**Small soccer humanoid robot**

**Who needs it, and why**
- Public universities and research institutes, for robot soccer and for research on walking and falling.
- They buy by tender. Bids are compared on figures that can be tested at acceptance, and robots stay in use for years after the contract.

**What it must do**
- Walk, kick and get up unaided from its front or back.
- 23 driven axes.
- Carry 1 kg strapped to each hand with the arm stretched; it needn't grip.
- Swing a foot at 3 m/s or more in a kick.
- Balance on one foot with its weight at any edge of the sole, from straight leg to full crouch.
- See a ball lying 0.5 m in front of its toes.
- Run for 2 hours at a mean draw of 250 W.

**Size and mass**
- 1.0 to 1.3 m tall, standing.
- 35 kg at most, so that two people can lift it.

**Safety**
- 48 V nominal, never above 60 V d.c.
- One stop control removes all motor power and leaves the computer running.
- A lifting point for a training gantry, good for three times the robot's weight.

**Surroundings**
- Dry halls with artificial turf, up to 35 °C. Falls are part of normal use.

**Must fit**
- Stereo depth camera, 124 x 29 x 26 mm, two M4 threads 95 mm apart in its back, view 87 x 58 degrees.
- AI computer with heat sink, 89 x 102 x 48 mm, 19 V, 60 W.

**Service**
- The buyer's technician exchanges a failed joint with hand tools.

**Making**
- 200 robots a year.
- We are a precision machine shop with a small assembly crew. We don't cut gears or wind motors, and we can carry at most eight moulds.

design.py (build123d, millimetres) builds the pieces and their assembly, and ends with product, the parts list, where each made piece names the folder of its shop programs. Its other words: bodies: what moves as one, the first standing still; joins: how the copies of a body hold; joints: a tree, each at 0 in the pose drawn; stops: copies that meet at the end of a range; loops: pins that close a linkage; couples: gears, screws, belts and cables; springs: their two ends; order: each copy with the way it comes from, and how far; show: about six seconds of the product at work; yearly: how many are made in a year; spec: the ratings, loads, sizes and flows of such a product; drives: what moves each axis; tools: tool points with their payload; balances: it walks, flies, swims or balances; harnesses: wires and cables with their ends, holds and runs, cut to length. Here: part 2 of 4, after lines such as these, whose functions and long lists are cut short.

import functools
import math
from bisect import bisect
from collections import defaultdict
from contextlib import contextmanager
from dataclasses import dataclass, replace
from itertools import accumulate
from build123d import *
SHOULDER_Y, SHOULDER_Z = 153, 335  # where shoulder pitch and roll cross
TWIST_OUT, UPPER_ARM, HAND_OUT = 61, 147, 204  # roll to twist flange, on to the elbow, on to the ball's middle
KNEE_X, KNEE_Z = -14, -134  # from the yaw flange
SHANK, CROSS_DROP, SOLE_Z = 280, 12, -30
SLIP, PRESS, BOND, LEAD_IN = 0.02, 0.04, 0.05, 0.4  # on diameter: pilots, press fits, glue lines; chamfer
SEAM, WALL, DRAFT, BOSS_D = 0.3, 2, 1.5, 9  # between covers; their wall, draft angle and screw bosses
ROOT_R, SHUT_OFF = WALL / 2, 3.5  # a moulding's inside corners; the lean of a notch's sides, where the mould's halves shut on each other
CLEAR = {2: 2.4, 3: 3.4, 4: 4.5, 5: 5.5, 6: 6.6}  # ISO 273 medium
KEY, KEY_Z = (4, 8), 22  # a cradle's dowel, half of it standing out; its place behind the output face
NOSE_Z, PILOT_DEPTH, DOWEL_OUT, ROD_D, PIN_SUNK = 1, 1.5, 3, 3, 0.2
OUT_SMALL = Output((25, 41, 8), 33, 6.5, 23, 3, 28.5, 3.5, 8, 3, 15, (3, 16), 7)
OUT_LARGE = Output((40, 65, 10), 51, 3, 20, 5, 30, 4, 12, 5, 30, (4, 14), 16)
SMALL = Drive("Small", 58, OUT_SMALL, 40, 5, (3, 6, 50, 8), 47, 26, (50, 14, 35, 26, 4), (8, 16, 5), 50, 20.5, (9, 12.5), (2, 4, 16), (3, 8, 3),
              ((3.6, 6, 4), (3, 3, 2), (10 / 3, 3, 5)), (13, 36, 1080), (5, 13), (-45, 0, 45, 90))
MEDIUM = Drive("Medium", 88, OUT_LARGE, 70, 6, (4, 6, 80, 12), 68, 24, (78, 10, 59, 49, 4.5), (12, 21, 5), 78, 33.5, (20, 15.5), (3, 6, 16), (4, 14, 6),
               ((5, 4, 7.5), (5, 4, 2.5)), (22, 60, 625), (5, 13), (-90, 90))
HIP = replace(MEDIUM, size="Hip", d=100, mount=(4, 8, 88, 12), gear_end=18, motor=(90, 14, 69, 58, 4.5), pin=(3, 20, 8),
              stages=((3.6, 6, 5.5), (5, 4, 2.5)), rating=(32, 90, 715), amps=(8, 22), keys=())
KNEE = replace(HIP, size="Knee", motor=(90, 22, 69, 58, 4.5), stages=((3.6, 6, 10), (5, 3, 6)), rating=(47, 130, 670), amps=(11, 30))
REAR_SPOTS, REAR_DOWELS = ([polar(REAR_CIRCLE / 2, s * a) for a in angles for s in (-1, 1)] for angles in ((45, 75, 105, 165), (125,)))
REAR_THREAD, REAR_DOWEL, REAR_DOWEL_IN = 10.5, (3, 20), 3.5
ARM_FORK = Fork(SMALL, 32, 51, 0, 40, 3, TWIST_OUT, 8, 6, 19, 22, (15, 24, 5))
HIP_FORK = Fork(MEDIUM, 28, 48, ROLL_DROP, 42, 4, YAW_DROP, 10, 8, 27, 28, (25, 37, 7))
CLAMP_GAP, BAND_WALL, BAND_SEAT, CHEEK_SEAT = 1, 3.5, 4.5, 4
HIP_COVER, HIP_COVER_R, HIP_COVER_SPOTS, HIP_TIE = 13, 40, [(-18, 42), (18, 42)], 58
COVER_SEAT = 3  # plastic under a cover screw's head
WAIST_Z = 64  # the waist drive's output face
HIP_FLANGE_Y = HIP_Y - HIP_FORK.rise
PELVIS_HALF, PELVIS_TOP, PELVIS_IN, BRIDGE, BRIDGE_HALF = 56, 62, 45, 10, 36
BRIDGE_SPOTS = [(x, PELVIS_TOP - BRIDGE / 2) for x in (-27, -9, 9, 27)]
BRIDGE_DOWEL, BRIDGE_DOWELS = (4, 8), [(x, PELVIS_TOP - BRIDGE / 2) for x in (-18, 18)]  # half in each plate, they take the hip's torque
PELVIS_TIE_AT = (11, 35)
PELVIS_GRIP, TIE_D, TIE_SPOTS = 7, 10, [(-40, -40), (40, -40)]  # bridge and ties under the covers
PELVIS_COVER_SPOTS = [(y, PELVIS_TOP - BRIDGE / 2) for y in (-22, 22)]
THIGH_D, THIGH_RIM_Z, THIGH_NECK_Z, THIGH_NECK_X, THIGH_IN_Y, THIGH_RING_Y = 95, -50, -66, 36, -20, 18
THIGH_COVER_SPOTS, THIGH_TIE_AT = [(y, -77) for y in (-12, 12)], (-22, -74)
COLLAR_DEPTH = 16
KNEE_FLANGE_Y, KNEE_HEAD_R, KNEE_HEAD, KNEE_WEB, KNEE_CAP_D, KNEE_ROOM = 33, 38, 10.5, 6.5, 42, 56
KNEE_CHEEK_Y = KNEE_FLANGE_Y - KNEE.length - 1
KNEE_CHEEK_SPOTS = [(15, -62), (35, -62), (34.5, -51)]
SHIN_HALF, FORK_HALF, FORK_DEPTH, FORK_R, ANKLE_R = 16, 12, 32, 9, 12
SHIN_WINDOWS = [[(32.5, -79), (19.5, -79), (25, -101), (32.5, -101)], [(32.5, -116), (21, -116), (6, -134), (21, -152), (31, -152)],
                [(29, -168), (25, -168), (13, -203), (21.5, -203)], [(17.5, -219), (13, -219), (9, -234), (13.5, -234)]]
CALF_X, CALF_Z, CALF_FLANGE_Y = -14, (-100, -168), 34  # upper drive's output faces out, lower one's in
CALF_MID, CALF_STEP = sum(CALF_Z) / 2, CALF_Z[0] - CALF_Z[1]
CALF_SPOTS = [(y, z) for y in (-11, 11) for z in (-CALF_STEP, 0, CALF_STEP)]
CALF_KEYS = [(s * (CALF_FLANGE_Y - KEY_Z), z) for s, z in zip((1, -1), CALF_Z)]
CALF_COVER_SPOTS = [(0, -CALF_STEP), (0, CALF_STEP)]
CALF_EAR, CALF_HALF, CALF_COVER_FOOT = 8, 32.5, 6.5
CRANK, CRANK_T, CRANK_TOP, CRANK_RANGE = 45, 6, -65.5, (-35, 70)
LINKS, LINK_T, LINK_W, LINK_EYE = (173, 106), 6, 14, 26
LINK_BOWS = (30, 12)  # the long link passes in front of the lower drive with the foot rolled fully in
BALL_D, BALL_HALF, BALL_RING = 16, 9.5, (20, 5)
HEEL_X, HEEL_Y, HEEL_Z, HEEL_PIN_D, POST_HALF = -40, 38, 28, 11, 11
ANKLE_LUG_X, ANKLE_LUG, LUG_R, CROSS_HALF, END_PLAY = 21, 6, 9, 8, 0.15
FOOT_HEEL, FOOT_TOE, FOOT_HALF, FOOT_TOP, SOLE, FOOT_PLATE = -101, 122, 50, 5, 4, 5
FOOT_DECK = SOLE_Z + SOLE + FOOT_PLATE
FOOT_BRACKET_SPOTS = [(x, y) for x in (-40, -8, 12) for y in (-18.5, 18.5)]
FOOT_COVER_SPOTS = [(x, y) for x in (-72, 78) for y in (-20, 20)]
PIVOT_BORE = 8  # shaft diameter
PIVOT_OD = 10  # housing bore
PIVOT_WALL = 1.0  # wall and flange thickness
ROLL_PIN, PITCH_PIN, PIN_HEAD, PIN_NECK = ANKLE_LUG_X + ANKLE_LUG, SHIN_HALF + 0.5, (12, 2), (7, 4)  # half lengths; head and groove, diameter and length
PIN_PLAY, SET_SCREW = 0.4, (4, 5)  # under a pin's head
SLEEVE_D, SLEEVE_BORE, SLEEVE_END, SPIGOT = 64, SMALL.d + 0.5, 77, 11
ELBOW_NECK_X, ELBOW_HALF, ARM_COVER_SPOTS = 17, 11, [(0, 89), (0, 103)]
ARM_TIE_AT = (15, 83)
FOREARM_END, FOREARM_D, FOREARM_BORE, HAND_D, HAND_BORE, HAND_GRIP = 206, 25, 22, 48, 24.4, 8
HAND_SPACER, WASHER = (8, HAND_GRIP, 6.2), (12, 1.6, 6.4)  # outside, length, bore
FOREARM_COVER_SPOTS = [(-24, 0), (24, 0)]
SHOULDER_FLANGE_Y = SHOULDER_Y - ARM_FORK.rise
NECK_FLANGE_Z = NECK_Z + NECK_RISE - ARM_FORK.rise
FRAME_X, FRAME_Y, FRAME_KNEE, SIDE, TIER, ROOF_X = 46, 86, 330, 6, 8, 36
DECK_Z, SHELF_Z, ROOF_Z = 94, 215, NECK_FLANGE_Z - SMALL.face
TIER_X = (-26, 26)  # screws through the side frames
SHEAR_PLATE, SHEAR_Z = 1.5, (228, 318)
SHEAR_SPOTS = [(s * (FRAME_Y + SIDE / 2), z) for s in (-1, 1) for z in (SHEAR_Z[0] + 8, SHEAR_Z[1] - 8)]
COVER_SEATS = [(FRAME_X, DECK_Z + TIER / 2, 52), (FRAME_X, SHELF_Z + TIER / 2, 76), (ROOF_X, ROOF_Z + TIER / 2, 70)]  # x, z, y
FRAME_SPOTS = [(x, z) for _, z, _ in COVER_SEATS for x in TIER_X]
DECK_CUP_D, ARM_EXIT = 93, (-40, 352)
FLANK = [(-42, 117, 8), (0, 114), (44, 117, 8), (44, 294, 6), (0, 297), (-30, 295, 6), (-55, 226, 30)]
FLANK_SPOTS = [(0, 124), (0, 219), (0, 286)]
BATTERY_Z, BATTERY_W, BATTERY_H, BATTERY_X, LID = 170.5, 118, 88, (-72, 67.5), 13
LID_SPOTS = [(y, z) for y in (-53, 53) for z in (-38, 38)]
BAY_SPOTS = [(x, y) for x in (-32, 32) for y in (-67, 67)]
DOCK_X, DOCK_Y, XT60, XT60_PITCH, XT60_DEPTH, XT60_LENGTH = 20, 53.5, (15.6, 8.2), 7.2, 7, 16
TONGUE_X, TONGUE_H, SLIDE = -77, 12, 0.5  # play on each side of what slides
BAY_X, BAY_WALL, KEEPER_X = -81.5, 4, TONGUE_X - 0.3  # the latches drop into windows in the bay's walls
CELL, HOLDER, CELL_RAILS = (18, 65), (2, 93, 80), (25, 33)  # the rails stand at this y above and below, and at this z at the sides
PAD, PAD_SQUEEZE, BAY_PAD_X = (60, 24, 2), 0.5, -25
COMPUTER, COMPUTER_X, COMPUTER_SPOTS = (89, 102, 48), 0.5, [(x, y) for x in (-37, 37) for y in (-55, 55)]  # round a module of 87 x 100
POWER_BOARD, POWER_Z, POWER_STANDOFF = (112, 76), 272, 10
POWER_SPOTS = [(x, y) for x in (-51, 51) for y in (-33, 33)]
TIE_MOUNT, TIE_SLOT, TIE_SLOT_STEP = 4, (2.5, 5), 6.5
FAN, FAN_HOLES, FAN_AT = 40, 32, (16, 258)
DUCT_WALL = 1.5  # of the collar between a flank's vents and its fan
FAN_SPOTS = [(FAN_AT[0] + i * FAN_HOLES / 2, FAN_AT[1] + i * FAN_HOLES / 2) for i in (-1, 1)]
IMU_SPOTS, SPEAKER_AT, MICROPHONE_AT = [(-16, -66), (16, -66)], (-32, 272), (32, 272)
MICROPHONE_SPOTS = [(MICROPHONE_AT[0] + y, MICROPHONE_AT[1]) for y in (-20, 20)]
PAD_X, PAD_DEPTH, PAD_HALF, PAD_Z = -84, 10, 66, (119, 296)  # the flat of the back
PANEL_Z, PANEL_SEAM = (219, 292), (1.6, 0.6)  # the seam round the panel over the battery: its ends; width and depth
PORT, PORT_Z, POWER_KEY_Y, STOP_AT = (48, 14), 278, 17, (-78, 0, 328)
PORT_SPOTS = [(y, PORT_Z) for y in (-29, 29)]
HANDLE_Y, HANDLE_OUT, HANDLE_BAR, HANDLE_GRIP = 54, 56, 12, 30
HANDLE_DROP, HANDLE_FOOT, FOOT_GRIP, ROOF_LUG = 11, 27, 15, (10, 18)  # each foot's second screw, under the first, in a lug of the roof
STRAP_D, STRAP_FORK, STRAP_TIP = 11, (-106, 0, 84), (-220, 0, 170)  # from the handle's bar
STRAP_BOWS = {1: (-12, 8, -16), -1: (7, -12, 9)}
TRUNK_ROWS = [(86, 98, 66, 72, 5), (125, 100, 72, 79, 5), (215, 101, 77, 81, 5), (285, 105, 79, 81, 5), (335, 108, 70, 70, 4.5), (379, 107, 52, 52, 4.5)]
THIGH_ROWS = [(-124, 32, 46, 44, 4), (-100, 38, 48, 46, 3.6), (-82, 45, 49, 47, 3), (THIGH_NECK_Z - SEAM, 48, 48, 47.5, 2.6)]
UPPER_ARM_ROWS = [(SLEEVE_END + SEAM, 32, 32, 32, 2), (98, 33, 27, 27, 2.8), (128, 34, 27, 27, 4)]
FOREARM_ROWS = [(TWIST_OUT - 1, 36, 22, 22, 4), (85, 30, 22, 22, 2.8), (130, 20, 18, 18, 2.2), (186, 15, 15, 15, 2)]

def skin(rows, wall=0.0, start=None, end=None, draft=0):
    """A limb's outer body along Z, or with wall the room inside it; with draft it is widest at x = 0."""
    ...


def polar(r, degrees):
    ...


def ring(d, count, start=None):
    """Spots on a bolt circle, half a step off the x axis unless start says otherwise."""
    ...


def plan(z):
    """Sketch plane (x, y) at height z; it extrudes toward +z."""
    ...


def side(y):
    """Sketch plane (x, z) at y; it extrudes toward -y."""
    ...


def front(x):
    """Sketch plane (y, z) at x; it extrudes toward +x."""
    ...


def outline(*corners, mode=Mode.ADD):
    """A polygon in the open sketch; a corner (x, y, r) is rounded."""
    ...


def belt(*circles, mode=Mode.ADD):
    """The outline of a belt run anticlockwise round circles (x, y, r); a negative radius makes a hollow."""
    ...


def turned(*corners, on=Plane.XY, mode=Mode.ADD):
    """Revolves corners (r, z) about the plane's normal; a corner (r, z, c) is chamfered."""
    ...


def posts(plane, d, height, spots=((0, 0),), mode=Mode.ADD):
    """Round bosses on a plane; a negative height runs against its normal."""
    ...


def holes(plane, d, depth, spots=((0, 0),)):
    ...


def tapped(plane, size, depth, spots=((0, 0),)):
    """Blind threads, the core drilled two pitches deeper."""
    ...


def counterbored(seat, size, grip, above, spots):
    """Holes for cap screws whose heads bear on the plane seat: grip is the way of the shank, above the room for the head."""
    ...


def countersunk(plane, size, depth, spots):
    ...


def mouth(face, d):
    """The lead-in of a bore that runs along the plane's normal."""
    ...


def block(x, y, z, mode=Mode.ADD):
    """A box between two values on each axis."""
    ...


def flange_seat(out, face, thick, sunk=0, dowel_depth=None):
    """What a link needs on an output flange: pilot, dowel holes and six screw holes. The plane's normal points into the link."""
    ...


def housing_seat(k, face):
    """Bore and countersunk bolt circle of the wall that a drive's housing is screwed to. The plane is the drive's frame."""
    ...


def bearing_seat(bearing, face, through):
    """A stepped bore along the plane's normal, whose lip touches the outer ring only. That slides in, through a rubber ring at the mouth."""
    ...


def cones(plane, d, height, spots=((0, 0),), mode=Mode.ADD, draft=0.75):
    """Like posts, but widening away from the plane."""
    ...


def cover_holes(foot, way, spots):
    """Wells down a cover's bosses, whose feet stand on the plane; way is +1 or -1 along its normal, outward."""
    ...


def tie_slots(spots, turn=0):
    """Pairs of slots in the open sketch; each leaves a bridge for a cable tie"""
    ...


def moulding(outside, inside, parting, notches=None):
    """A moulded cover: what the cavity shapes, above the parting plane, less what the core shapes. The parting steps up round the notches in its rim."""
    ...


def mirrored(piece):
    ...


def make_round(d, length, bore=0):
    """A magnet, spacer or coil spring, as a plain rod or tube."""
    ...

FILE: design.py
def yoke_faces(f):
    """The yoke's seats on the drive that it straddles and on the next one."""
    return Plane((f.flange_x, 0, 0), (0, 0, 1), (1, 0, 0)), Plane((0, 0, f.reach), (1, 0, 0), (0, 0, -1))


def yoke_side(f):
    """Outline of arm and cheek, with their window."""
    belt((0, 0, f.hub_r), (f.half - 1, f.reach - 2, 1), (1 - f.half, f.reach - 2, 1))
    with Locations((0, 0.55 * f.reach)):
        RectangleRounded(f.half - 3, 0.6 * f.reach - 22, 5.5, mode=Mode.SUBTRACT)


@functools.cache
def make_yoke(f):
    """An L: its arm on the straddled drive's flange, its base on the next flange."""
    out, (hub, base) = f.drive.out, yoke_faces(f)
    inner, outer, top = f.flange_x + 1, f.flange_x + f.arm, f.reach - 1
    with BuildPart() as yoke:
        with BuildSketch(side(f.half + 1)):
            outline((inner, -f.hub_r - 1), (outer, -f.hub_r - 1), (outer, top, 9), (f.cheek_x, top), (f.cheek_x, top - f.base), (inner, top - f.base, 5.5))
        extrude(amount=2 * f.half + 2)
        with BuildSketch(front(f.cheek_x)):
            yoke_side(f)
        extrude(amount=outer - f.cheek_x, mode=Mode.INTERSECT)
        for face, thick in ((hub, f.arm), (base, f.base + 1)):
            posts(face, out.circle + 2 * out.screw + 2, 1)
            flange_seat(out, face, thick)
        tapped(front(f.cheek_x), f.screw, 9.5, f.cheek_spots)
        if f is HIP_FORK:
            holes(front(inner), 3, f.arm, HIP_COVER_SPOTS)
        else:
            holes(base, CLEAR[3], f.base + 1, FOREARM_COVER_SPOTS)
    return yoke.part


def make_cheek(f):
    """Closes the yoke round the drive's rear journal. Its inner face lies on z = 0."""
    with BuildPart() as cheek:
        with BuildSketch():
            yoke_side(f)
        extrude(amount=f.cheek)
        bearing_seat(f.bearing, Plane.XY, f.cheek)
        counterbored(plan(CHEEK_SEAT), f.screw, -CHEEK_SEAT, f.cheek, f.cheek_spots)
        if f is HIP_FORK:
            holes(plan(0), 3, f.cheek, HIP_COVER_SPOTS)
    return cheek.part


def hip_cover_form():
    def dome(inset, high):
        for z, less in ((-1, 0), (0.6 * high, 3), (high, 11)):
            with BuildSketch(plan(z)) as level:
                r, end = less + inset, HIP_FORK.reach - 21
                belt((0, 0, HIP_COVER_R - r), (9.5, end, 19 - r), (-9.5, end, 19 - r))
            yield level.sketch.face()

    with BuildPart() as outside:
        loft(list(dome(0, HIP_COVER)))
        cover_holes(plan(0), 1, HIP_COVER_SPOTS)
    with BuildPart() as inside:
        loft(list(dome(WALL, HIP_COVER - WALL)))
        cones(plan(0), BOSS_D, HIP_COVER, HIP_COVER_SPOTS, Mode.SUBTRACT)
        posts(plan(0), 36, HIP_COVER + 1)
        for s in (-1, 1):  # a bridge for the cable tie
            block((s * 2, s * 4.5), (HIP_TIE - 2.5, HIP_TIE + 2.5), (0, HIP_COVER + 1))
    return outside.part, inside.part, plan(0)


def make_hip_cover():
    """Domed black cover on either side of the hip yoke; the leg's cable leaves by its eye."""
    return moulding(*hip_cover_form())


# ---------------------------------------------------------------- pelvis
PELVIS_SEAT = Plane((0, HIP_FLANGE_Y, 0), (-1, 0, 0), (0, -1, 0))
BRIDGE_SEAT = Plane((0, 0, WAIST_Z), (1, 0, 0), (0, 0, -1))


def pelvis_side(grow=0.0):
    half, top = PELVIS_HALF + grow, PELVIS_TOP + grow
    outline((-half, -half, 34 + grow), (half, -half, 34 + grow), (half, top, 20 + grow), (-half, top, 20 + grow))


def make_pelvis_bridge():
    with BuildPart() as bridge:
        block((-BRIDGE_HALF, BRIDGE_HALF), (-PELVIS_IN, PELVIS_IN), (PELVIS_TOP - BRIDGE, PELVIS_TOP))
        posts(BRIDGE_SEAT, 48, WAIST_Z - PELVIS_TOP)
        with BuildSketch(plan(PELVIS_TOP - BRIDGE)):
            with GridLocations(52, 1, 2, 1):
                RectangleRounded(13, 34, 6.2)
            with GridLocations(1, 52, 1, 2):
                RectangleRounded(48, 11, 5.2)
        extrude(amount=BRIDGE - 2, mode=Mode.SUBTRACT)
        flange_seat(OUT_LARGE, BRIDGE_SEAT, WAIST_Z - PELVIS_TOP + BRIDGE)
        for s in (-1, 1):
            tapped(side(s * PELVIS_IN), 4, s * 10.5, BRIDGE_SPOTS)
            holes(side(s * PELVIS_IN), BRIDGE_DOWEL[0] - SLIP, s * BRIDGE_DOWEL[1] / 2, BRIDGE_DOWELS)
            tapped(front(s * BRIDGE_HALF), 3, -s * 6, PELVIS_COVER_SPOTS)
    return bridge.part


def make_pelvis_plate():
    """Carries one hip pitch drive; the same piece on both sides."""
    outer = HIP_FLANGE_Y - NOSE_Z
    with BuildPart() as plate:
        with BuildSketch(side(outer)):
            pelvis_side()
        extrude(amount=outer - PELVIS_IN)
        holes(PELVIS_SEAT.offset(HIP.face), HIP.d + 0.6, 20)
        housing_seat(HIP, PELVIS_SEAT)
        counterbored(side(PELVIS_IN + PELVIS_GRIP), 4, PELVIS_GRIP, 10, BRIDGE_SPOTS + TIE_SPOTS)
        holes(side(PELVIS_IN), BRIDGE_DOWEL[0] + BOND, -BRIDGE_DOWEL[1] / 2 - 0.5, BRIDGE_DOWELS)
    return plate.part


def make_pelvis_tie():
    with BuildPart() as tie:
        turned((0, -PELVIS_IN), (TIE_D / 2, -PELVIS_IN, LEAD_IN), (TIE_D / 2, PELVIS_IN, LEAD_IN), (0, PELVIS_IN))
        for s in (-1, 1):
            tapped(plan(s * PELVIS_IN), 4, -s * 10.5)
    return tie.part


def make_pelvis_cover(rear):
    """A crowned half shell between the two plates, drawn on the +x side."""
    half = PELVIS_IN - SEAM

    def barrel(inset):
        for y, crown in ((-half, 1), (0, 5), (half, 1)):
            with BuildSketch(side(y)) as level:
                pelvis_side(crown - inset)
            yield level.sketch.face()

    with BuildPart() as room:
        loft(list(barrel(WALL)))
        block((0, 80), (-60, 60), (PELVIS_TOP + 1 - WALL, 80), Mode.SUBTRACT)  # a full wall under the flat top
        posts(front(BRIDGE_HALF), 9.5, 40, PELVIS_COVER_SPOTS, Mode.SUBTRACT)
    with BuildPart() as cover:
        loft(list(barrel(0)))
        add(room.part, mode=Mode.SUBTRACT)
        block((SEAM / 2, 80), (-60, 60), (-80, PELVIS_TOP + 1), Mode.INTERSECT)
        block((0, BRIDGE_HALF), (-60, 60), (0, 80), Mode.SUBTRACT)
        cover_holes(front(BRIDGE_HALF), 1, PELVIS_COVER_SPOTS)
        with BuildSketch(front(45)):
            if rear:  # the hip drives' four plugs are reached here
                RectangleRounded(36, 42, 10)
                tie_slots([(s * PELVIS_TIE_AT[0], PELVIS_TIE_AT[1]) for s in (-1, 1)])
            else:
                with GridLocations(1, 8, 1, 4):
                    SlotOverall(44, 3)  # vents
        extrude(amount=25, mode=Mode.SUBTRACT)
    return cover.part


# ---------------------------------------------------------------- thigh
KNEE_SEAT = Plane((KNEE_X, KNEE_FLANGE_Y, KNEE_Z), (0, 0, 1), (0, -1, 0))


@functools.cache
def make_left_thigh():
    """A cup for the yaw drive's rear, a channel, and the ring that carries the knee drive."""
    outer, ring_r, x = KNEE_FLANGE_Y - NOSE_Z, KNEE.d / 2 + 4, THIGH_NECK_X
    with BuildPart() as thigh:
        with BuildSketch(side(outer)) as web:
            with Locations((KNEE_X, KNEE_Z)):
                Circle(ring_r)
            outline((-x, THIGH_NECK_Z), (-x, KNEE_Z), (x, KNEE_Z), (x, THIGH_NECK_Z))
            fillet([v for v in web.vertices() if KNEE_Z + 1 < v.Y < THIGH_NECK_Z - 1], 7)
        extrude(amount=outer - THIGH_RING_Y)
        with BuildSketch(side(outer)):
            outline((-x, THIGH_NECK_Z), (-x, -86), (x, -104, 3), (x, THIGH_NECK_Z))
        extrude(amount=outer - THIGH_IN_Y)
        with BuildSketch(side(THIGH_RING_Y)):  # cable way
            outline((-x + 6, THIGH_NECK_Z, 8.5), (-x + 6, KNEE_Z), (x - 6, KNEE_Z), (x - 6, THIGH_NECK_Z, 8.5))
        extrude(amount=60, mode=Mode.SUBTRACT)
        turned((12, THIGH_NECK_Z), (THIGH_D / 2, THIGH_NECK_Z), (THIGH_D / 2, THIGH_RIM_Z), (MEDIUM.d / 2 + 0.4, THIGH_RIM_Z, LEAD_IN),
               (MEDIUM.d / 2 + 0.4, -MEDIUM.length), (12, -MEDIUM.length))
        block((-MEDIUM.port[1], MEDIUM.port[1]), (-60, 0), (-MEDIUM.length, THIGH_RIM_Z), Mode.SUBTRACT)
        holes(KNEE_SEAT.offset(KNEE.face), KNEE.d + 0.6, 70)
        housing_seat(KNEE, KNEE_SEAT)
        holes(plan(-MEDIUM.length), MEDIUM.board_d - 6, -3)
        holes(plan(THIGH_NECK_Z), CLEAR[3], -THIGH_NECK_Z - MEDIUM.length, [(y, -x) for x, y in REAR_SPOTS])
        holes(plan(-MEDIUM.length), REAR_DOWEL[0] + SLIP, -REAR_DOWEL_IN, [(y, -x) for x, y in REAR_DOWELS])
        for s in (-1, 1):
            holes(front(s * x), 3, -s * 9, THIGH_COVER_SPOTS)
    return thigh.part


def make_right_thigh():
    return mirrored(make_left_thigh())


def make_thigh_collar():
    """The bright band over the yaw drive's nose, in the drive's frame."""
    k = MEDIUM
    with BuildPart() as collar:
        turned((k.nose / 2 + SEAM, NOSE_Z), (THIGH_D / 2, NOSE_Z, 2), (THIGH_D / 2, COLLAR_DEPTH, 1), (k.d / 2 + SEAM, COLLAR_DEPTH),
               (k.d / 2 + SEAM, k.face), (k.nose / 2 + SEAM, k.face))
        countersunk(plan(NOSE_Z), k.mount[0], k.face, k.mount_spots[::2])
    return collar.part


def make_thigh_cover(way):
    """way: 1 for the front half, which runs down to the knee, -1 for the rear."""
    foot = front(way * THIGH_NECK_X)
    with BuildPart() as room:
        add(skin(THIGH_ROWS, WALL))
        posts(foot, 10, way * 20, THIGH_COVER_SPOTS, Mode.SUBTRACT)
    with BuildPart() as cover:
        add(skin(THIGH_ROWS))
        add(room.part, mode=Mode.SUBTRACT)
        block((way * SEAM / 2, way * 60), (-60, 60), (-118, 0), Mode.INTERSECT)
        holes(side(60), 2 * KNEE_ROOM, 120, [(KNEE_X, KNEE_Z)])
        block((-THIGH_NECK_X, THIGH_NECK_X), (-KNEE_FLANGE_Y, KNEE_FLANGE_Y), (KNEE_Z, 0), Mode.SUBTRACT)
        cover_holes(foot, way, THIGH_COVER_SPOTS)
        if way < 0:
            with BuildSketch(side(60)):
                tie_slots([THIGH_TIE_AT], 90)
                with Locations((THIGH_TIE_AT[0], THIGH_TIE_AT[1] - TIE_SLOT_STEP)):  # the lower slot is open to the edge
                    Rectangle(TIE_SLOT[1], TIE_SLOT_STEP)
            extrude(amount=120, mode=Mode.SUBTRACT)
    return cover.part


def make_knee_ring():
    """Black face ring over the knee drive's screws."""
    return make_round(KNEE.d - 2, 1, 2 * KNEE_HEAD_R)


def make_knee_cap():
    return make_round(KNEE_CAP_D + 2.6, 1)


# ---------------------------------------------------------------- shank
SHANK_SEAT = Plane((0, KNEE_FLANGE_Y, 0), (1, 0, 0), (0, 1, 0))


def knee_head():
    belt((0, 0, KNEE_HEAD_R), *[(*spot, 7) for spot in KNEE_CHEEK_SPOTS[:2]])


@functools.cache
def make_left_shank():
    """Knee head, a bridge for the cheek, a bowed and windowed shin with two saddles, and the ankle fork."""
    rear, outer, bottom = CALF_X + CLAMP_GAP / 2, KNEE_FLANGE_Y + 1 + KNEE_WEB, CALF_MID - CALF_STEP - 5
    with BuildPart() as shank:
        with BuildSketch(side(SHIN_HALF)):
            outline((rear, -40), (rear, bottom), (4, bottom - 10, 12), (-ANKLE_R, 6 - SHANK, 20), (-ANKLE_R, -SHANK), (ANKLE_R, -SHANK), (ANKLE_R, 6 - SHANK, 20),
                    (42, -165, 300), (42, KNEE_CHEEK_SPOTS[1][1]))
            with Locations((0, -SHANK)):
                Circle(ANKLE_R)
            with Locations(*[(CALF_X, z) for z in CALF_Z]):
                Circle(SMALL.d / 2, mode=Mode.SUBTRACT)
            for corners in SHIN_WINDOWS:
                belt(*[(*corner, 5.5) for corner in corners], mode=Mode.SUBTRACT)
        extrude(amount=2 * SHIN_HALF)
        with BuildSketch(side(outer)):
            knee_head()
        extrude(amount=outer - KNEE_CHEEK_Y)
        holes(side(KNEE_FLANGE_Y + 1), 2 * KNEE_ROOM, 80)
        block((0, 50), (CALF_FLANGE_Y - 1, outer), (CALF_Z[0], CRANK_TOP), Mode.SUBTRACT)  # room for the upper crank
        posts(SHANK_SEAT, KNEE_CAP_D + 8, KNEE_HEAD)
        holes(SHANK_SEAT.offset(OUT_LARGE.seat), KNEE_CAP_D, KNEE_HEAD)
        holes(SHANK_SEAT.offset(KNEE_HEAD), KNEE_CAP_D + 3, -1)
        flange_seat(OUT_LARGE, SHANK_SEAT, KNEE_HEAD)
        with BuildSketch(front(-40)):
            outline((-FORK_HALF, -SHANK - 20), (FORK_HALF, -SHANK - 20), (FORK_HALF, FORK_DEPTH - SHANK, FORK_R), (-FORK_HALF, FORK_DEPTH - SHANK, FORK_R))
        extrude(amount=80, mode=Mode.SUBTRACT)
        holes(side(SHIN_HALF), PIVOT_OD, 2 * SHIN_HALF, [(0, -SHANK)])
        holes(front(CALF_X), KEY[0] - SLIP, SMALL.d / 2 + KEY[1], CALF_KEYS)
        tapped(side(KNEE_CHEEK_Y), 4, -9.5, KNEE_CHEEK_SPOTS)
        tapped(front(rear), 4, 8.5, [(y, CALF_MID + z) for y, z in CALF_SPOTS])
    return shank.part


def make_right_shank():
    return mirrored(make_left_shank())


@functools.cache
def make_left_knee_cheek():
    with BuildPart() as cheek:
        with BuildSketch(side(KNEE_CHEEK_Y)):
            belt((0, 0, HIP_FORK.hub_r), *[(*spot, 7) for spot in KNEE_CHEEK_SPOTS])
            belt((1, -31, 6.5), (13, -47, 6.5), (23, -43, 6.5), (19, -25, 6.5), mode=Mode.SUBTRACT)
        extrude(amount=HIP_FORK.cheek)
        bearing_seat(HIP_FORK.bearing, side(KNEE_CHEEK_Y), HIP_FORK.cheek)
        counterbored(side(KNEE_CHEEK_Y - CHEEK_SEAT), 4, -CHEEK_SEAT, 6, KNEE_CHEEK_SPOTS)
    return cheek.part


def make_right_knee_cheek():
    return mirrored(make_left_knee_cheek())


def make_calf_clamp():
    """A double band that squeezes both ankle drives into the shin. Its origin lies between their axes."""
    r, axes = SMALL.d / 2 + 3, [(0, s * CALF_STEP / 2) for s in (-1, 1)]
    with BuildPart() as clamp:
        with BuildSketch(side(SHIN_HALF)) as section:
            with Locations(*axes):
                Circle(r)
            Rectangle(2 * CALF_EAR, 2 * CALF_STEP + 10)
            fillet([v for v in section.vertices() if abs(v.X + CALF_EAR) < 0.01 and 10 < abs(v.Y) < CALF_STEP], 5.5)
            outline((0, -20), (0, 20), (-28, 20), (-12, 0, 8), (-28, -20))
            with Locations(*axes):
                Circle(SMALL.d / 2, mode=Mode.SUBTRACT)
            outline((-CLAMP_GAP / 2, -90), (40, -90), (40, 90), (-CLAMP_GAP / 2, 90), mode=Mode.SUBTRACT)
        extrude(amount=2 * SHIN_HALF)
        counterbored(front(-BAND_SEAT), 4, BAND_SEAT, r, CALF_SPOTS)
        holes(front(-CALF_COVER_FOOT), 8.3, -r, CALF_COVER_SPOTS)
        holes(front(0), 3, -CALF_EAR, CALF_COVER_SPOTS)
    return clamp.part


@functools.cache
def make_left_calf_cover():
    """A rounded box over the backs of the ankle drives, with a disc over the rear cap of each."""
    deep, high = SMALL.d / 2 + 5.5, CALF_STEP + 8
    with BuildPart() as room:
        with BuildSketch(side(CALF_HALF - 2)):
            outline((1, high - 2), (2 - deep, high - 2, 30), (2 - deep, 2 - high, 16), (1, 2 - high))
        extrude(amount=2 * CALF_HALF - 4)
        posts(front(-CALF_COVER_FOOT), 7.9, -30, CALF_COVER_SPOTS, Mode.SUBTRACT)
    with BuildPart() as cover:
        with BuildSketch(side(CALF_HALF)):
            outline((0, high), (-deep, high, 32), (-deep, -high, 18), (0, -high))
        extrude(amount=2 * CALF_HALF)
        fillet([e for e in cover.edges() if abs(e.center().Y) > 1 and e.center().X < -1], 3)
        add(room.part, mode=Mode.SUBTRACT)
        for s in (-1, 1):
            posts(side(s * CALF_HALF), SMALL.d + 2, s * 2, [(0, -s * CALF_STEP / 2)])
            holes(side(s * CALF_HALF), 24, s * 2, [(0, -s * CALF_STEP / 2)])
            holes(side(s * CALF_HALF), SMALL.d + 1, s * 2, [(0, s * CALF_STEP / 2)])
        counterbored(front(-CALF_COVER_FOOT - 11), 3, 11, 30, CALF_COVER_SPOTS)
    return cover.part


def make_right_calf_cover():
    return mirrored(make_left_calf_cover())


def make_crank():
    with BuildPart() as crank:
        with BuildSketch():
            belt((0, 0, 19), (CRANK, 0, 8))
        extrude(amount=CRANK_T)
        flange_seat(OUT_SMALL, Plane.XY, CRANK_T)
        holes(plan(0), 6, CRANK_T, [(CRANK, 0)])
    return crank.part


def make_link(length):
    """A bowed, fluted and drilled bar from the heel (origin) to a crank."""
    sag = LINK_BOWS[LINKS.index(length)]
    bow = (length ** 2 / 4 + sag ** 2) / (2 * sag)
    centre, half = (length / 2, sag - bow), math.degrees(math.asin(length / 2 / bow))
    flute = half - math.degrees(22 / bow)
    eyes = [(0, 0), (length, 0)]
    with BuildLine() as spine:
        CenterArc(centre, bow, 90 - half, 2 * half)
    with BuildLine() as groove:
        CenterArc(centre, bow, 90 - flute, 2 * flute)
    with BuildPart() as link:
        with BuildSketch(plan(-LINK_T / 2)) as bar:
            SlotArc(spine.edge(), LINK_W)
            with Locations(*eyes):
                Circle(LINK_EYE / 2)
            fillet([v for v in bar.vertices() if abs(abs(math.dist((v.X, v.Y), centre) - bow) - LINK_W / 2) < 0.01 and 0 < v.X < length], 10)
        extrude(amount=LINK_T)
        for s in (-1, 1):
            with BuildSketch(plan(s * LINK_T / 2)):
                SlotArc(groove.edge(), 7)
            extrude(amount=-s, mode=Mode.SUBTRACT)
        holes(plan(-BALL_RING[1] / 2), BALL_RING[0], LINK_T, eyes)
        holes(plan(-LINK_T / 2), BALL_RING[0] - 1, LINK_T, eyes)  # the swivel's ring stops on this lip
        for eye in eyes:
            mouth(Plane((*eye, LINK_T / 2), z_dir=(0, 0, -1)), BALL_RING[0])
        holes(plan(-LINK_T / 2), 3.4, LINK_T, [tuple(Vector(centre) + Vector(polar(bow, 90 + flute * t))) for t in (-0.9, -0.3, 0.3, 0.9)])
    return link.part


def make_swivel(outer):
    """Spherical plain bearing that tilts 41 degrees (the ankle asks 39): its ring, or its ball with a flared spacer at each side."""
    with BuildPart() as piece:
        if outer:
            turned((0, -BALL_RING[1] / 2), *(((BALL_RING[0] + PRESS) / 2, s * BALL_RING[1] / 2, 0.3) for s in (-1, 1)), (0, BALL_RING[1] / 2))
            Sphere(BALL_D / 2 + 0.03, mode=Mode.SUBTRACT)
        else:
            spacer = [(4, BALL_HALF - 1.6), (5.2, BALL_HALF - 0.4), (5.2, BALL_HALF), (0, BALL_HALF)]
            Sphere(BALL_D / 2)
            turned(*spacer, *((r, -z) for r, z in spacer[::-1]))
            Cylinder(3, 2 * BALL_HALF, mode=Mode.SUBTRACT)
    return piece.part


# ---------------------------------------------------------------- ankle and foot
PIN_LOCKS = [Plane((0, 0, 0), (0, 1, 0), (1, 0, 0)), Plane((0, 0, -CROSS_DROP), (1, 0, 0), (0, 1, 0))]  # set screws of the pitch and the roll pin


def make_ankle_cross():
    """Pitch pin along y through the origin, roll pin along x below it; the four collars run on the bushes' flanges."""
    wide, long, end, pin = FORK_HALF - PIVOT_WALL - END_PLAY, ANKLE_LUG_X - PIVOT_WALL - END_PLAY, ANKLE_LUG_X - 2, PIVOT_BORE
    with BuildPart() as cross:
        with BuildSketch(side(CROSS_HALF)):
            half = [(end, -CROSS_DROP - 7), (end, -5), (CROSS_HALF, -5, 4.5), (CROSS_HALF, CROSS_HALF, 7)]
            outline(*half, *((-x, *rest) for x, *rest in half[::-1]))
        extrude(amount=2 * CROSS_HALF)
        posts(side(wide), 13, 2 * wide)
        posts(front(-long), 13, 2 * long, [(0, -CROSS_DROP)])
        holes(side(wide), pin, 2 * wide)
        holes(front(-long), pin, 2 * long, [(0, -CROSS_DROP)])
        for s in (-1, 1):
            mouth(Plane((0, s * wide, 0), z_dir=(0, -s, 0)), pin)
            mouth(Plane((s * long, 0, -CROSS_DROP), z_dir=(-s, 0, 0)), pin)
        for lock in PIN_LOCKS:
            holes(lock, SET_SCREW[0], CROSS_HALF + 1)
    return cross.part


def make_ankle_pin(half):
    """An f7 pin that slides through bushes and cross; a set screw bears in its groove, where the burr can't score a bush."""
    r, seat, (head, thick), (neck, wide) = (PIVOT_BORE - SLIP) / 2, half + PIN_PLAY, PIN_HEAD, PIN_NECK
    with BuildPart() as pin:
        turned((0, -half), (r, -half, 0.8), (r, -wide / 2), (neck / 2, -wide / 2), (neck / 2, wide / 2), (r, wide / 2), (r, seat),
               (head / 2, seat), (head / 2, seat + thick, LEAD_IN), (0, seat + thick))
    return pin.part


def make_ankle_bracket():
    """Two lugs for the roll bushes and a post for the heel pin, on one base."""
    base = FOOT_DECK + 5
    with BuildPart() as bracket:
        with BuildSketch(plan(FOOT_DECK)):
            outline((HEEL_X - 9, -23, 4), (ANKLE_LUG_X + ANKLE_LUG, -23, 4), (ANKLE_LUG_X + ANKLE_LUG, 23, 4), (HEEL_X - 9, 23, 4))
            RectangleRounded(2 * ANKLE_LUG_X, 29.4, 3.5, mode=Mode.SUBTRACT)  # the cross swings above here
        extrude(amount=base - FOOT_DECK)
        for s in (-1, 1):
            with BuildSketch(front(s * ANKLE_LUG_X)):
                outline((-POST_HALF, base), (POST_HALF, base), (POST_HALF, LUG_R, LUG_R), (-POST_HALF, LUG_R, LUG_R))
                Circle(PIVOT_OD / 2, mode=Mode.SUBTRACT)
            extrude(amount=s * ANKLE_LUG)
        with BuildSketch(side(POST_HALF)):
            outline((HEEL_X - 9, base), (HEEL_X + 3, base), (HEEL_X + 3, 6, 12), (HEEL_X + 9, HEEL_Z - 6, 9), (HEEL_X + 9, HEEL_Z + 9, 8.5), (HEEL_X - 9, HEEL_Z + 9, 8.5))
            with Locations((HEEL_X + 8, base + 5.5)):
                Rectangle(10, 5.5, align=(Align.CENTER, Align.MAX))
                Circle(5, mode=Mode.SUBTRACT)
        extrude(amount=2 * POST_HALF)
        holes(side(POST_HALF), HEEL_PIN_D, 2 * POST_HALF, [(HEEL_X, HEEL_Z)])
        mouth(Plane((HEEL_X, -POST_HALF, HEEL_Z), z_dir=(0, 1, 0)), HEEL_PIN_D)
        holes(plan(FOOT_DECK), 4, base - FOOT_DECK, FOOT_BRACKET_SPOTS)
    return bracket.part


def make_heel_pin():
    half, r = HEEL_Y - BALL_HALF, (HEEL_PIN_D + PRESS) / 2
    with BuildPart() as pin:
        collar = [(r, POST_HALF), (r + 1, POST_HALF), (r + 1, POST_HALF + 2), (r, POST_HALF + 2)]  # stops on the post
        turned((0, -half), (r, -half, LEAD_IN), *collar, (r, half, LEAD_IN), (0, half))
        for s in (-1, 1):
            tapped(plan(s * half), 6, -s * 13)
    return pin.part


def footprint(inset=0.0, toe=0.0):
    heel, tip, half = FOOT_HEEL + inset, FOOT_TOE - inset - toe, FOOT_HALF - inset
    outline((heel, 4 - half, 32 - inset), (tip, -half, 42 - inset), (tip, half, 42 - inset), (heel, half - 4, 32 - inset))


def make_foot_plate():
    with BuildPart() as plate:
        with BuildSketch():
            footprint(WALL + 1)
            with Locations(*[(x, y) for x in (48, -71) for y in ((-30, -10, 10, 30) if x > 0 else (0,))]):
                SlotOverall(40, 12, mode=Mode.SUBTRACT)
            with Locations((FOOT_TOE - 26, 0)):
                SlotOverall(58, 18, rotation=90, mode=Mode.SUBTRACT)
        extrude(amount=FOOT_PLATE)
        countersunk(plan(0), 4, FOOT_PLATE, FOOT_BRACKET_SPOTS)
        holes(plan(0), 3, FOOT_PLATE, FOOT_COVER_SPOTS)
    return plate.part


def make_sole():
    with BuildPart() as sole:
        with BuildSketch():
            footprint()
        extrude(amount=SOLE)
        holes(plan(0), 10, SOLE, FOOT_BRACKET_SPOTS)  # plate and sole come off together
    return sole.part


def foot_cover_form():
    def shoe(wall):
        for z, inset, toe in ((SOLE_Z + SOLE, 0, 0), (-4 - wall / 4, 0.5, 0), (-1 - wall, 2.5 - wall / 2, 1), (FOOT_TOP - wall, 17, 14)):
            with BuildSketch(plan(z)) as level:
                footprint(inset + wall, toe)
            yield level.sketch.face()

    with BuildPart() as outside:
        loft(list(shoe(0)), ruled=True)
        cover_holes(plan(FOOT_DECK), 1, FOOT_COVER_SPOTS)
    with BuildPart() as inside:
        levels = list(shoe(WALL))
        loft(levels, ruled=True)
        crease = levels[1].center().Z
        fillet(inside.edges().filter_by_position(Axis.Z, crease - 0.1, crease + 0.1), WALL)
        cones(plan(FOOT_DECK), BOSS_D, 30, FOOT_COVER_SPOTS, Mode.SUBTRACT)
        with BuildSketch(plan(-10)):
            outline((HEEL_X - 12, -14, 4), (-26, -14, 4), (-18, -26, 8), (36, -26, 12), (36, 26, 12), (-18, 26, 8), (-26, 14, 4), (HEEL_X - 12, 14, 4))
        extrude(amount=20)
    return outside.part, inside.part, plan(SOLE_Z + SOLE + SEAM)


def make_foot_cover():
    return moulding(*foot_cover_form())


# ---------------------------------------------------------------- arm: z runs from the twist flange to the hand, the elbow's axis is y
ELBOW_SEAT = Plane((0, ARM_FORK.flange_x, UPPER_ARM), (0, 0, -1), (0, -1, 0))
SLEEVE_SCREWS = [Plane((0, 0, SLEEVE_END - SPIGOT / 2), (0, 0, 1), (*polar(1, a), 0)).offset(SLEEVE_D / 2 - 0.6) for a in (0, 90, 180, 270)]


def make_arm_sleeve():
    """A slotted cup round the twist drive."""
    k, bore = SMALL, SLEEVE_BORE / 2
    with BuildPart() as sleeve:
        turned((0, NOSE_Z), (SLEEVE_D / 2, NOSE_Z, 2), (SLEEVE_D / 2, SLEEVE_END, LEAD_IN), (bore, SLEEVE_END, LEAD_IN), (bore, k.face), (0, k.face))
        housing_seat(k, Plane.XY)
        for plane in (front(0), side(0)):
            with BuildSketch(plane):
                with Locations((-9, 28), (9, 28)):
                    SlotOverall(26, 9, rotation=90)
            extrude(amount=SLEEVE_D, both=True, mode=Mode.SUBTRACT)
        with BuildSketch(front(0)):  # for the plugs, on either side so that both arms share the piece
            with Locations((0, k.length - 5)):
                RectangleRounded(2 * k.port[1], 12, 3.5)
        extrude(amount=SLEEVE_D, both=True, mode=Mode.SUBTRACT)
        for seat in SLEEVE_SCREWS:
            holes(seat, CLEAR[4], -4)
            holes(seat, 8, 2)
    return sleeve.part

def make_elbow_frame():
    """A spigot in the sleeve, a windowed beam, and the cup of the elbow drive."""
    k, x, outer = SMALL, ELBOW_NECK_X, ARM_FORK.flange_x - NOSE_Z
    with BuildPart() as frame:
        with BuildSketch(side(ELBOW_HALF)) as beam:
            with Locations((0, UPPER_ARM)):
                Circle(SLEEVE_D / 2)
            outline((-x, SLEEVE_END), (x, SLEEVE_END), (x, UPPER_ARM), (-x, UPPER_ARM))
            fillet([v for v in beam.vertices() if SLEEVE_END + 1 < v.Y < UPPER_ARM - 1], 9)
            outline((-x - 7, SLEEVE_END), (x + 7, SLEEVE_END), (x + 7, SLEEVE_END + 0.2), (x, SLEEVE_END + 0.2, 6.5), (x, 90), (-x, 90), (-x, SLEEVE_END + 0.2, 6.5), (-x - 7, SLEEVE_END + 0.2))
            with Locations((0, 96)):
                RectangleRounded(2 * x - 11, 32, 7, mode=Mode.SUBTRACT)
        extrude(amount=2 * ELBOW_HALF)
        posts(side(outer), SLEEVE_D, outer, [(0, UPPER_ARM)])
        r = (SLEEVE_BORE - 0.1) / 2
        turned((0, SLEEVE_END - 3), (r - 8, SLEEVE_END - 3), (r - 8, SLEEVE_END - SPIGOT), (r, SLEEVE_END - SPIGOT, LEAD_IN), (r, SLEEVE_END), (0, SLEEVE_END))
        holes(ELBOW_SEAT.offset(k.face), k.d + 0.6, 60)
        housing_seat(k, ELBOW_SEAT)
        for seat in SLEEVE_SCREWS:
            holes(seat, 4, -12)
        holes(front(-x), 3, 2 * x, ARM_COVER_SPOTS)
    return frame.part


def make_upper_arm_cover():
    """One of two like halves round the elbow frame's beam."""
    with BuildPart() as room:
        add(skin(UPPER_ARM_ROWS, 2))
        posts(front(ELBOW_NECK_X), 10, 20, ARM_COVER_SPOTS, Mode.SUBTRACT)
    with BuildPart() as cover:
        add(skin(UPPER_ARM_ROWS))
        add(room.part, mode=Mode.SUBTRACT)
        block((SEAM / 2, 50), (-50, 50), (0, UPPER_ARM), Mode.INTERSECT)
        holes(side(50), SLEEVE_D + 3, 100, [(0, UPPER_ARM)])
        with BuildSketch(side(50)):  # the elbow's cable enters at the seam
            with Locations((0, 98)):
                SlotOverall(30, 12, rotation=90)
        extrude(amount=100, mode=Mode.SUBTRACT)
        with BuildSketch(front(0)):
            tie_slots([(s * ARM_TIE_AT[0], ARM_TIE_AT[1]) for s in (-1, 1)])
        extrude(amount=50, mode=Mode.SUBTRACT)
        cover_holes(front(ELBOW_NECK_X), 1, ARM_COVER_SPOTS)
    return cover.part


def make_forearm():
    """A tube whose head repeats the small output flange, so that the elbow takes the shoulder's yoke."""
    out, z, r = OUT_SMALL, TWIST_OUT, FOREARM_D / 2
    with BuildPart() as tube:
        turned((0, FOREARM_END - 17), (FOREARM_BORE / 2, FOREARM_END - 21), (FOREARM_BORE / 2, z + 3), (out.pilot / 2, z + 3), (out.pilot / 2, z, 0.3),
               (18, z, LEAD_IN), (18, z + 10), (r, z + 15.5), (r, FOREARM_END, 1), (0, FOREARM_END))
        tapped(plan(z), out.screw, 6, ring(out.circle, 6))
        tapped(plan(FOREARM_END), 6, -12)
    return tube.part


def make_forearm_cover():
    with BuildPart() as cover:
        add(skin(FOREARM_ROWS))
        add(skin(FOREARM_ROWS, 2), mode=Mode.SUBTRACT)
        for s in (-1, 1):
            block((-4, 4), (s * 19.5, s * 32.5), (TWIST_OUT - 1, TWIST_OUT + 11))
        holes(plan(TWIST_OUT - 1), 2.3, 12, [(y, x) for x, y in FOREARM_COVER_SPOTS])
    return cover.part


def make_hand():
    """A rubber ball pushed on the forearm; its screw lies deep in a well and clamps through a spacer."""
    seat = FOREARM_END - HAND_OUT
    with BuildPart() as hand:
        Sphere(HAND_D / 2)
        block((-30, 30), (-30, 30), (-30, FOREARM_ROWS[-1][0] + SEAM - HAND_OUT), Mode.SUBTRACT)
        holes(plan(seat), HAND_BORE, -HAND_D)
        holes(plan(seat), HAND_SPACER[0], HAND_GRIP)
        holes(plan(seat + HAND_GRIP), 13, HAND_D)
    return hand.part


# ---------------------------------------------------------------- trunk frame
WAIST_SEAT = Plane((0, 0, WAIST_Z), (0, 1, 0), (0, 0, 1))
NECK_SEAT = Plane((0, 0, NECK_FLANGE_Z), (1, 0, 0), (0, 0, -1))
SHOULDER_SEAT = Plane((0, SHOULDER_FLANGE_Y, SHOULDER_Z), (-1, 0, 0), (0, -1, 0))


def tier(index):
    """One of the frame's three cross plates, tapped for the side frames and the covers."""
    half, z, y = COVER_SEATS[index]
    block((-half, half), (-FRAME_Y, FRAME_Y), (z - TIER / 2, z + TIER / 2))
    for s in (-1, 1):
        tapped(side(s * FRAME_Y), 4, s * 7.5, [(x, z) for x in TIER_X])
        tapped(front(s * half), 3, -s * 6, [(-y, z), (y, z)])


def windows(z, x, y, spots):
    with BuildSketch(plan(z)) as openings, Locations(*spots):
        RectangleRounded(x, y, 8.5)
    extrude(openings.sketch, amount=TIER, mode=Mode.SUBTRACT)


def make_deck():
    """The trunk's floor, with the cup in which the waist drive hangs."""
    with BuildPart() as deck:
        tier(0)
        posts(plan(WAIST_Z + NOSE_Z), DECK_CUP_D, DECK_Z + TIER - WAIST_Z - NOSE_Z)
        holes(WAIST_SEAT.offset(MEDIUM.face), MEDIUM.d + 0.6, 60)
        housing_seat(MEDIUM, WAIST_SEAT)
        windows(DECK_Z, 20, 19, [(x, y) for x in (-31, 0, 31) for y in (-66, 66)])
        holes(plan(DECK_Z), 3, TIER, IMU_SPOTS)
    return deck.part


def make_shelf():
    with BuildPart() as shelf:
        tier(1)
        windows(SHELF_Z, 76, 96, [(0, 0)])
        windows(SHELF_Z, 40, 26, [(0, -66), (0, 66)])
        holes(plan(SHELF_Z), 3, TIER, BAY_SPOTS + COMPUTER_SPOTS)
    return shelf.part


def make_roof():
    low = ROOF_Z + TIER / 2 - HANDLE_DROP
    with BuildPart() as roof:
        tier(2)
        holes(plan(NECK_FLANGE_Z - NOSE_Z), 63, TIER)
        windows(ROOF_Z, 42, 36, [(4, -55), (4, 55)])
        housing_seat(SMALL, NECK_SEAT)
        for y in (-HANDLE_Y, HANDLE_Y):
            block((-ROOF_X, ROOF_LUG[0] - ROOF_X), (y - ROOF_LUG[1] / 2, y + ROOF_LUG[1] / 2), (low - HANDLE_BAR / 2, ROOF_Z))
            tapped(front(-ROOF_X), 5, 11.5, [(y, ROOF_Z + TIER / 2)])
            holes(front(-ROOF_X), 5, ROOF_LUG[0], [(y, low)])
    return roof.part


@functools.cache
def make_left_side_frame():
    outer, top = FRAME_Y + SIDE, ROOF_Z + TIER
    with BuildPart() as frame:
        with BuildSketch(side(outer)):
            outline((-ROOF_X, DECK_Z, 4), (ROOF_X, DECK_Z, 4), (FRAME_X, 125, 20), (FRAME_X, FRAME_KNEE, 30), (ROOF_X - 2, top, 4), (2 - ROOF_X, top, 4), (-FRAME_X, FRAME_KNEE, 30), (-FRAME_X, 125, 20))
            outline((-35, 132, 7), (26, 132, 7), (-35, 198, 7), mode=Mode.SUBTRACT)
            outline((35, 208, 7), (-26, 208, 7), (35, 142, 7), mode=Mode.SUBTRACT)
            outline((-35, 232, 7), (-9, 232, 7), (-9, 296, 7), (-35, 296, 7), mode=Mode.SUBTRACT)
            outline((-31, 105, 6.2), (31, 105, 6.2), (31, 119, 6.2), (-31, 119, 6.2), mode=Mode.SUBTRACT)
            with Locations(FAN_AT):
                Circle(FAN / 2 - 1, mode=Mode.SUBTRACT)
        extrude(amount=SIDE)
        posts(SHOULDER_SEAT.offset(NOSE_Z), SMALL.d + 6, SHOULDER_FLANGE_Y - NOSE_Z - outer)
        holes(SHOULDER_SEAT.offset(SMALL.face), SMALL.d + 0.6, 20)
        housing_seat(SMALL, SHOULDER_SEAT)
        countersunk(side(outer), 4, SIDE, FRAME_SPOTS)
        holes(side(outer), 3, SIDE, FLANK_SPOTS + FAN_SPOTS)
        for s in (-1, 1):
            tapped(front(s * FRAME_X), 3, -s * 7, SHEAR_SPOTS[2:])
    return frame.part


def make_right_side_frame():
    return mirrored(make_left_side_frame())


def make_shear_plate(rear):
    """Braces the frame; the rear one carries and cools the power board, the front one carries speaker and microphones. Drawn flat as (y, z)."""
    with BuildPart() as plate:
        with BuildSketch():
            with Locations((0, sum(SHEAR_Z) / 2)):
                RectangleRounded(2 * (FRAME_Y + SIDE) + 2, SHEAR_Z[1] - SHEAR_Z[0], 4)
            if not rear:
                with Locations(SPEAKER_AT):
                    Circle(16, mode=Mode.SUBTRACT)
            with Locations((-74, POWER_Z), (74, POWER_Z)):
                RectangleRounded(18, 62, 6, mode=Mode.SUBTRACT)  # cable ways
        extrude(amount=SHEAR_PLATE)
        holes(plan(0), CLEAR[3], SHEAR_PLATE, SHEAR_SPOTS + ([(x, POWER_Z + y) for x, y in POWER_SPOTS] if rear else MICROPHONE_SPOTS))
    return plate.part


def make_handle():
    """A bow behind the neck; its feet stand on x = 0."""
    y, half = HANDLE_Y, HANDLE_BAR / 2
    with BuildPart() as handle:
        with BuildSketch(plan(-half)):
            outline((0, y + half), (-HANDLE_OUT - half, y + half, 8), (-HANDLE_OUT - half, -y - half, 8), (0, -y - half),
                    (0, half - y), (half - HANDLE_OUT, half - y, 7), (half - HANDLE_OUT, y - half, 7), (0, y - half))
        extrude(amount=HANDLE_BAR)
        for s in (-1, 1):
            block((-HANDLE_FOOT, 0), (s * y - half, s * y + half), (-HANDLE_DROP - half, -half))
            counterbored(front(-HANDLE_GRIP), 5, HANDLE_GRIP, HANDLE_OUT, [(s * y, 0)])
            counterbored(front(-FOOT_GRIP), 5, FOOT_GRIP, HANDLE_FOOT, [(s * y, -HANDLE_DROP)])
    return handle.part


def make_strap():
    """A padded lifting sling: an eye round each end of the handle's bar, two legs and a padded grip."""
    fork, tip, eye = Vector(STRAP_FORK), Vector(STRAP_TIP), HANDLE_BAR * 0.71 + STRAP_D / 2
    with BuildPart() as strap:
        for s in (-1, 1):
            centre = Vector(0, s * (HANDLE_Y - 17), 0)
            with Locations(Plane(centre, z_dir=(0, 1, 0))):
                Torus(eye, STRAP_D / 2)
            root = centre + fork.normalized() * eye
            with BuildLine() as leg:
                ThreePointArc(root, (root + fork) / 2 + Vector(STRAP_BOWS[s]), fork + Vector(0, s * 5.5, 0))
            with BuildSketch(Plane(root, z_dir=leg.line % 0)):
                Circle(STRAP_D / 2 - 0.5)
            sweep(path=leg.line)
        grip = Plane(fork, x_dir=(0, 1, 0), z_dir=tip - fork)
        for t, wide, thick in ((-0.1, 17, 14), (0.1, 13, 12), (0.45, 11, 19), (0.8, 11, 21), (0.96, 8, 15), (1, 4, 7)):
            with BuildSketch(grip.offset(t * (tip - fork).length)):
                Ellipse(wide, thick)
        loft()
    return strap.part


# ---------------------------------------------------------------- trunk covers
@functools.cache
def trunk_body(wall):
    """The trunk's outside, or with wall the room in it; floor and top fall away from the seam for draft."""
    low, high, fall = TRUNK_ROWS[0][0] + wall + 0.2, TRUNK_ROWS[-1][0] - wall - 0.2, 1.8
    with BuildPart() as trunk:
        with BuildSketch(side(150)):
            outline((0, low), (100, low + fall), (100, high - fall), (0, high), (-100, high - fall), (-100, low + fall))
        extrude(amount=300)
        add(skin(TRUNK_ROWS, wall, (8, "flat"), (12, "flat"), DRAFT), mode=Mode.INTERSECT)
    return trunk.part


def padded_back(wall):
    """The trunk with the flat round battery and sockets, blended at its root and its rim, and the seat of the stop button."""
    with BuildPart() as back:
        add(trunk_body(wall))
        with BuildSketch(front(PAD_X + wall)), Locations((0, sum(PAD_Z) / 2)):
            RectangleRounded(2 * (PAD_HALF - wall), PAD_Z[1] - PAD_Z[0] - 2 * wall, 10 - wall)
        extrude(amount=PAD_DEPTH, taper=-10)
        fillet(back.edges(Select.NEW), ROOT_R)
        fillet(back.faces().sort_by(Axis.X)[0].edges(), ROOT_R)
        cones(front(STOP_AT[0] + wall), 28 - 2 * wall, 16, [STOP_AT[1:]], draft=5)
    return back.part


def panel_seam():
    wide, deep = PANEL_SEAM
    for inset, taper, mode in ((0, 10, Mode.SUBTRACT), (wide, -10, Mode.ADD)):
        with BuildSketch(front(PAD_X)) as edge, Locations((0, sum(PANEL_Z) / 2)):
            RectangleRounded(BATTERY_W + wide - 2 * inset, PANEL_Z[1] - PANEL_Z[0] - 2 * inset, 6 - inset)
        extrude(edge.sketch, amount=deep, taper=taper, mode=mode)


def back_openings():
    with BuildSketch(front(PAD_X - 1)) as panels:
        with Locations((0, BATTERY_Z)):
            RectangleRounded(BATTERY_W + 1.6, BATTERY_H + 1.6, 5.8)
        with Locations((0, PORT_Z)):
            Rectangle(PORT[0] + 0.4, PORT[1] + 0.4)
        with Locations(*PORT_SPOTS):
            Circle(CLEAR[3] / 2)
    extrude(panels.sketch, amount=WALL + 2)
    posts(front(STOP_AT[0] - 1), 16.2, WALL + 2, [STOP_AT[1:]])  # 16 mm panel hole, IEC 60947-5-1
    with BuildSketch(front(-20)) as slots, Locations(*[(s * HANDLE_Y, ROOF_Z + (TIER - HANDLE_DROP) / 2) for s in (-1, 1)]):
        Rectangle(HANDLE_BAR + 1.8, HANDLE_BAR + HANDLE_DROP + 1.8)
    extrude(slots.sketch, amount=47, dir=(-1, 0, 0), taper=0.7)


def trunk_notches(way):
    """Open toward the seam: the flanks, and round openings at waist, neck and shoulders, each with a cable way behind it."""
    with BuildPart() as notches:
        for plane, depth, centre, d, middle, half, x, r in ((plan(WAIST_Z), DECK_Z - WAIST_Z, 0, DECK_CUP_D + 1, 0, 42, -66, 8), (plan(ROOF_Z), 40, 0, 62, 0, 20, -50, 6),
                                                            (side(150), 300, SHOULDER_Z, SMALL.d + 8, ARM_EXIT[1], 7, ARM_EXIT[0] - 12, 6)):
            posts(plane, d, depth, [(0, centre)])
            if way < 0:
                wide = half + (-5 - x) * math.tan(math.radians(SHUT_OFF))
                with BuildSketch(plane):
                    outline((-5, middle - wide), (-5, middle + wide), (x, middle + half, r), (x, middle - half, r))
                extrude(amount=depth)
        for s in (-1, 1):
            with BuildSketch(side(s * FRAME_Y)):
                outline(*FLANK)
            extrude(amount=-s * 50)
    return notches.part


def trunk_form(way):
    """way: 1 for the chest, -1 for the back."""
    seats = [(front(way * x), [(-y, z), (y, z)]) for x, z, y in COVER_SEATS]
    shape = trunk_body if way > 0 else padded_back
    with BuildPart() as outside:
        add(shape(0))
        if way < 0:
            panel_seam()
        for foot, spots in seats:
            cover_holes(foot, way, spots)
    with BuildPart() as inside:
        add(shape(WALL))
        for foot, spots in seats:
            cones(foot, BOSS_D, way * 50, spots, Mode.SUBTRACT)
        if way < 0:
            back_openings()
        else:
            with BuildSketch(front(60)):  # sound openings
                with Locations(SPEAKER_AT, MICROPHONE_AT), GridLocations(1, 7, 1, 5):
                    SlotOverall(36, 2.5)
            extrude(amount=30)
    return outside.part, inside.part, Plane((way * SEAM / 2, 0, 0), z_dir=(way, 0, 0)), trunk_notches(way)


def make_chest_cover():
    return moulding(*trunk_form(1))


def make_back_cover():
    return moulding(*trunk_form(-1))


@functools.cache
def make_left_flank():
    with BuildPart() as room:
        add(trunk_body(WALL))
        posts(side(FRAME_Y + SIDE), BOSS_D, -20, FLANK_SPOTS, Mode.SUBTRACT)
        with BuildSketch(side(FRAME_Y + SIDE + SEAM)), Locations(FAN_AT):  # a collar, so that the fan moves outside air and not the trunk's own
            RectangleRounded(FAN + 2 * DUCT_WALL, FAN + 2 * DUCT_WALL, 3 + DUCT_WALL)
            RectangleRounded(FAN, FAN, 3, mode=Mode.SUBTRACT)
        extrude(amount=-20, mode=Mode.SUBTRACT)
    with BuildPart() as flank:
        with BuildSketch(side(150)):
            outline(*FLANK)
            offset(amount=-SEAM)
            with Locations(FAN_AT), GridLocations(1, 7, 1, 5):
                SlotOverall(36, 3, mode=Mode.SUBTRACT)  # vents
        extrude(amount=150 - FRAME_Y)
        add(trunk_body(0), mode=Mode.INTERSECT)
        add(room.part, mode=Mode.SUBTRACT)
        cover_holes(side(FRAME_Y + SIDE), -1, FLANK_SPOTS)
    return flank.part


def make_right_flank():
    return mirrored(make_left_flank())


# ---------------------------------------------------------------- battery, about its own middle height
def make_battery_bay():
    """A channel under the shelf. The pack slides in between two foam pads until it stops on the dock, and latches in the walls."""
    y, low, top, stop = BATTERY_W / 2 + SLIDE, -BATTERY_H / 2, SHELF_Z - BATTERY_Z, DOCK_X + XT60_LENGTH
    with BuildPart() as bay:
        with BuildSketch(side(y + BAY_WALL)):
            outline((FRAME_X, low - WALL), (FRAME_X, top), (-60, top), (BAY_X, 20), (BAY_X, -20), (-60, low - WALL))
            outline((KEEPER_X, -TONGUE_H / 2 - 1), (BATTERY_X[0], -TONGUE_H / 2 - 1), (BATTERY_X[0], TONGUE_H / 2 + 1), (KEEPER_X, TONGUE_H / 2 + 1), mode=Mode.SUBTRACT)
        extrude(amount=2 * (y + BAY_WALL))
        block((-40, 40), (-72, 72), (top - COVER_SEAT, top))
        block((BAY_X, FRAME_X), (-y, y), (low, top), Mode.SUBTRACT)
        with Locations((BAY_PAD_X, 0, 0)):
            Box(PAD[0] + 1, BATTERY_W + 2 * (PAD[2] - PAD_SQUEEZE), PAD[1] + 1, mode=Mode.SUBTRACT)
        block((-45, 30), (-35, 35), (low - WALL, low), Mode.SUBTRACT)  # over the waist drive
        block((DOCK_X, stop + 3), (DOCK_Y - 4.5, y), (-14, 14))
        for end, half in ((stop, XT60[0] / 2), (stop + 3, XT60[0] / 2 - 1.2)):  # the plug's pocket, with a shoulder behind it
            block((DOCK_X, end), (DOCK_Y - 4.5, DOCK_Y + XT60[1] / 2), (-half, half), Mode.SUBTRACT)
        holes(plan(top), CLEAR[3], -COVER_SEAT, BAY_SPOTS)
    return bay.part


def make_battery_case():
    rear, nose = BATTERY_X
    with BuildPart() as room:
        with BuildSketch(front(rear)):
            RectangleRounded(BATTERY_W - 4, BATTERY_H - 4, 3)
        extrude(amount=nose - rear - 2)
        block((DOCK_X - 2, nose), (DOCK_Y - 6.5, 70), (-17, 17), Mode.SUBTRACT)
        posts(front(rear), 10, 14, LID_SPOTS, Mode.SUBTRACT)
        with BuildSketch(front(rear)):  # rails on which the cell holders are bedded
            with GridLocations(2 * CELL_RAILS[0], 1, 2, 1):
                Rectangle(6, BATTERY_H)
            with GridLocations(1, 2 * CELL_RAILS[1], 1, 2):
                Rectangle(BATTERY_W, 3)
            Rectangle(HOLDER[1] + 0.2, HOLDER[2] + 0.2, mode=Mode.SUBTRACT)
        extrude(amount=nose - rear, mode=Mode.SUBTRACT)
    with BuildPart() as case:
        with BuildSketch(front(rear)):
            RectangleRounded(BATTERY_W, BATTERY_H, 5)
        extrude(amount=nose - rear)
        chamfer(case.faces().sort_by(Axis.X)[-1].edges(), 1)
        add(room.part, mode=Mode.SUBTRACT)
        block((DOCK_X, nose), (DOCK_Y - 5, 70), (-15, 15), Mode.SUBTRACT)
        block((DOCK_X - 2, DOCK_X), (DOCK_Y - 5, DOCK_Y + 4.4), (-9, 9), Mode.SUBTRACT)  # clear of the socket all round
        holes(front(rear), 2.3, 12, LID_SPOTS)
    return case.part
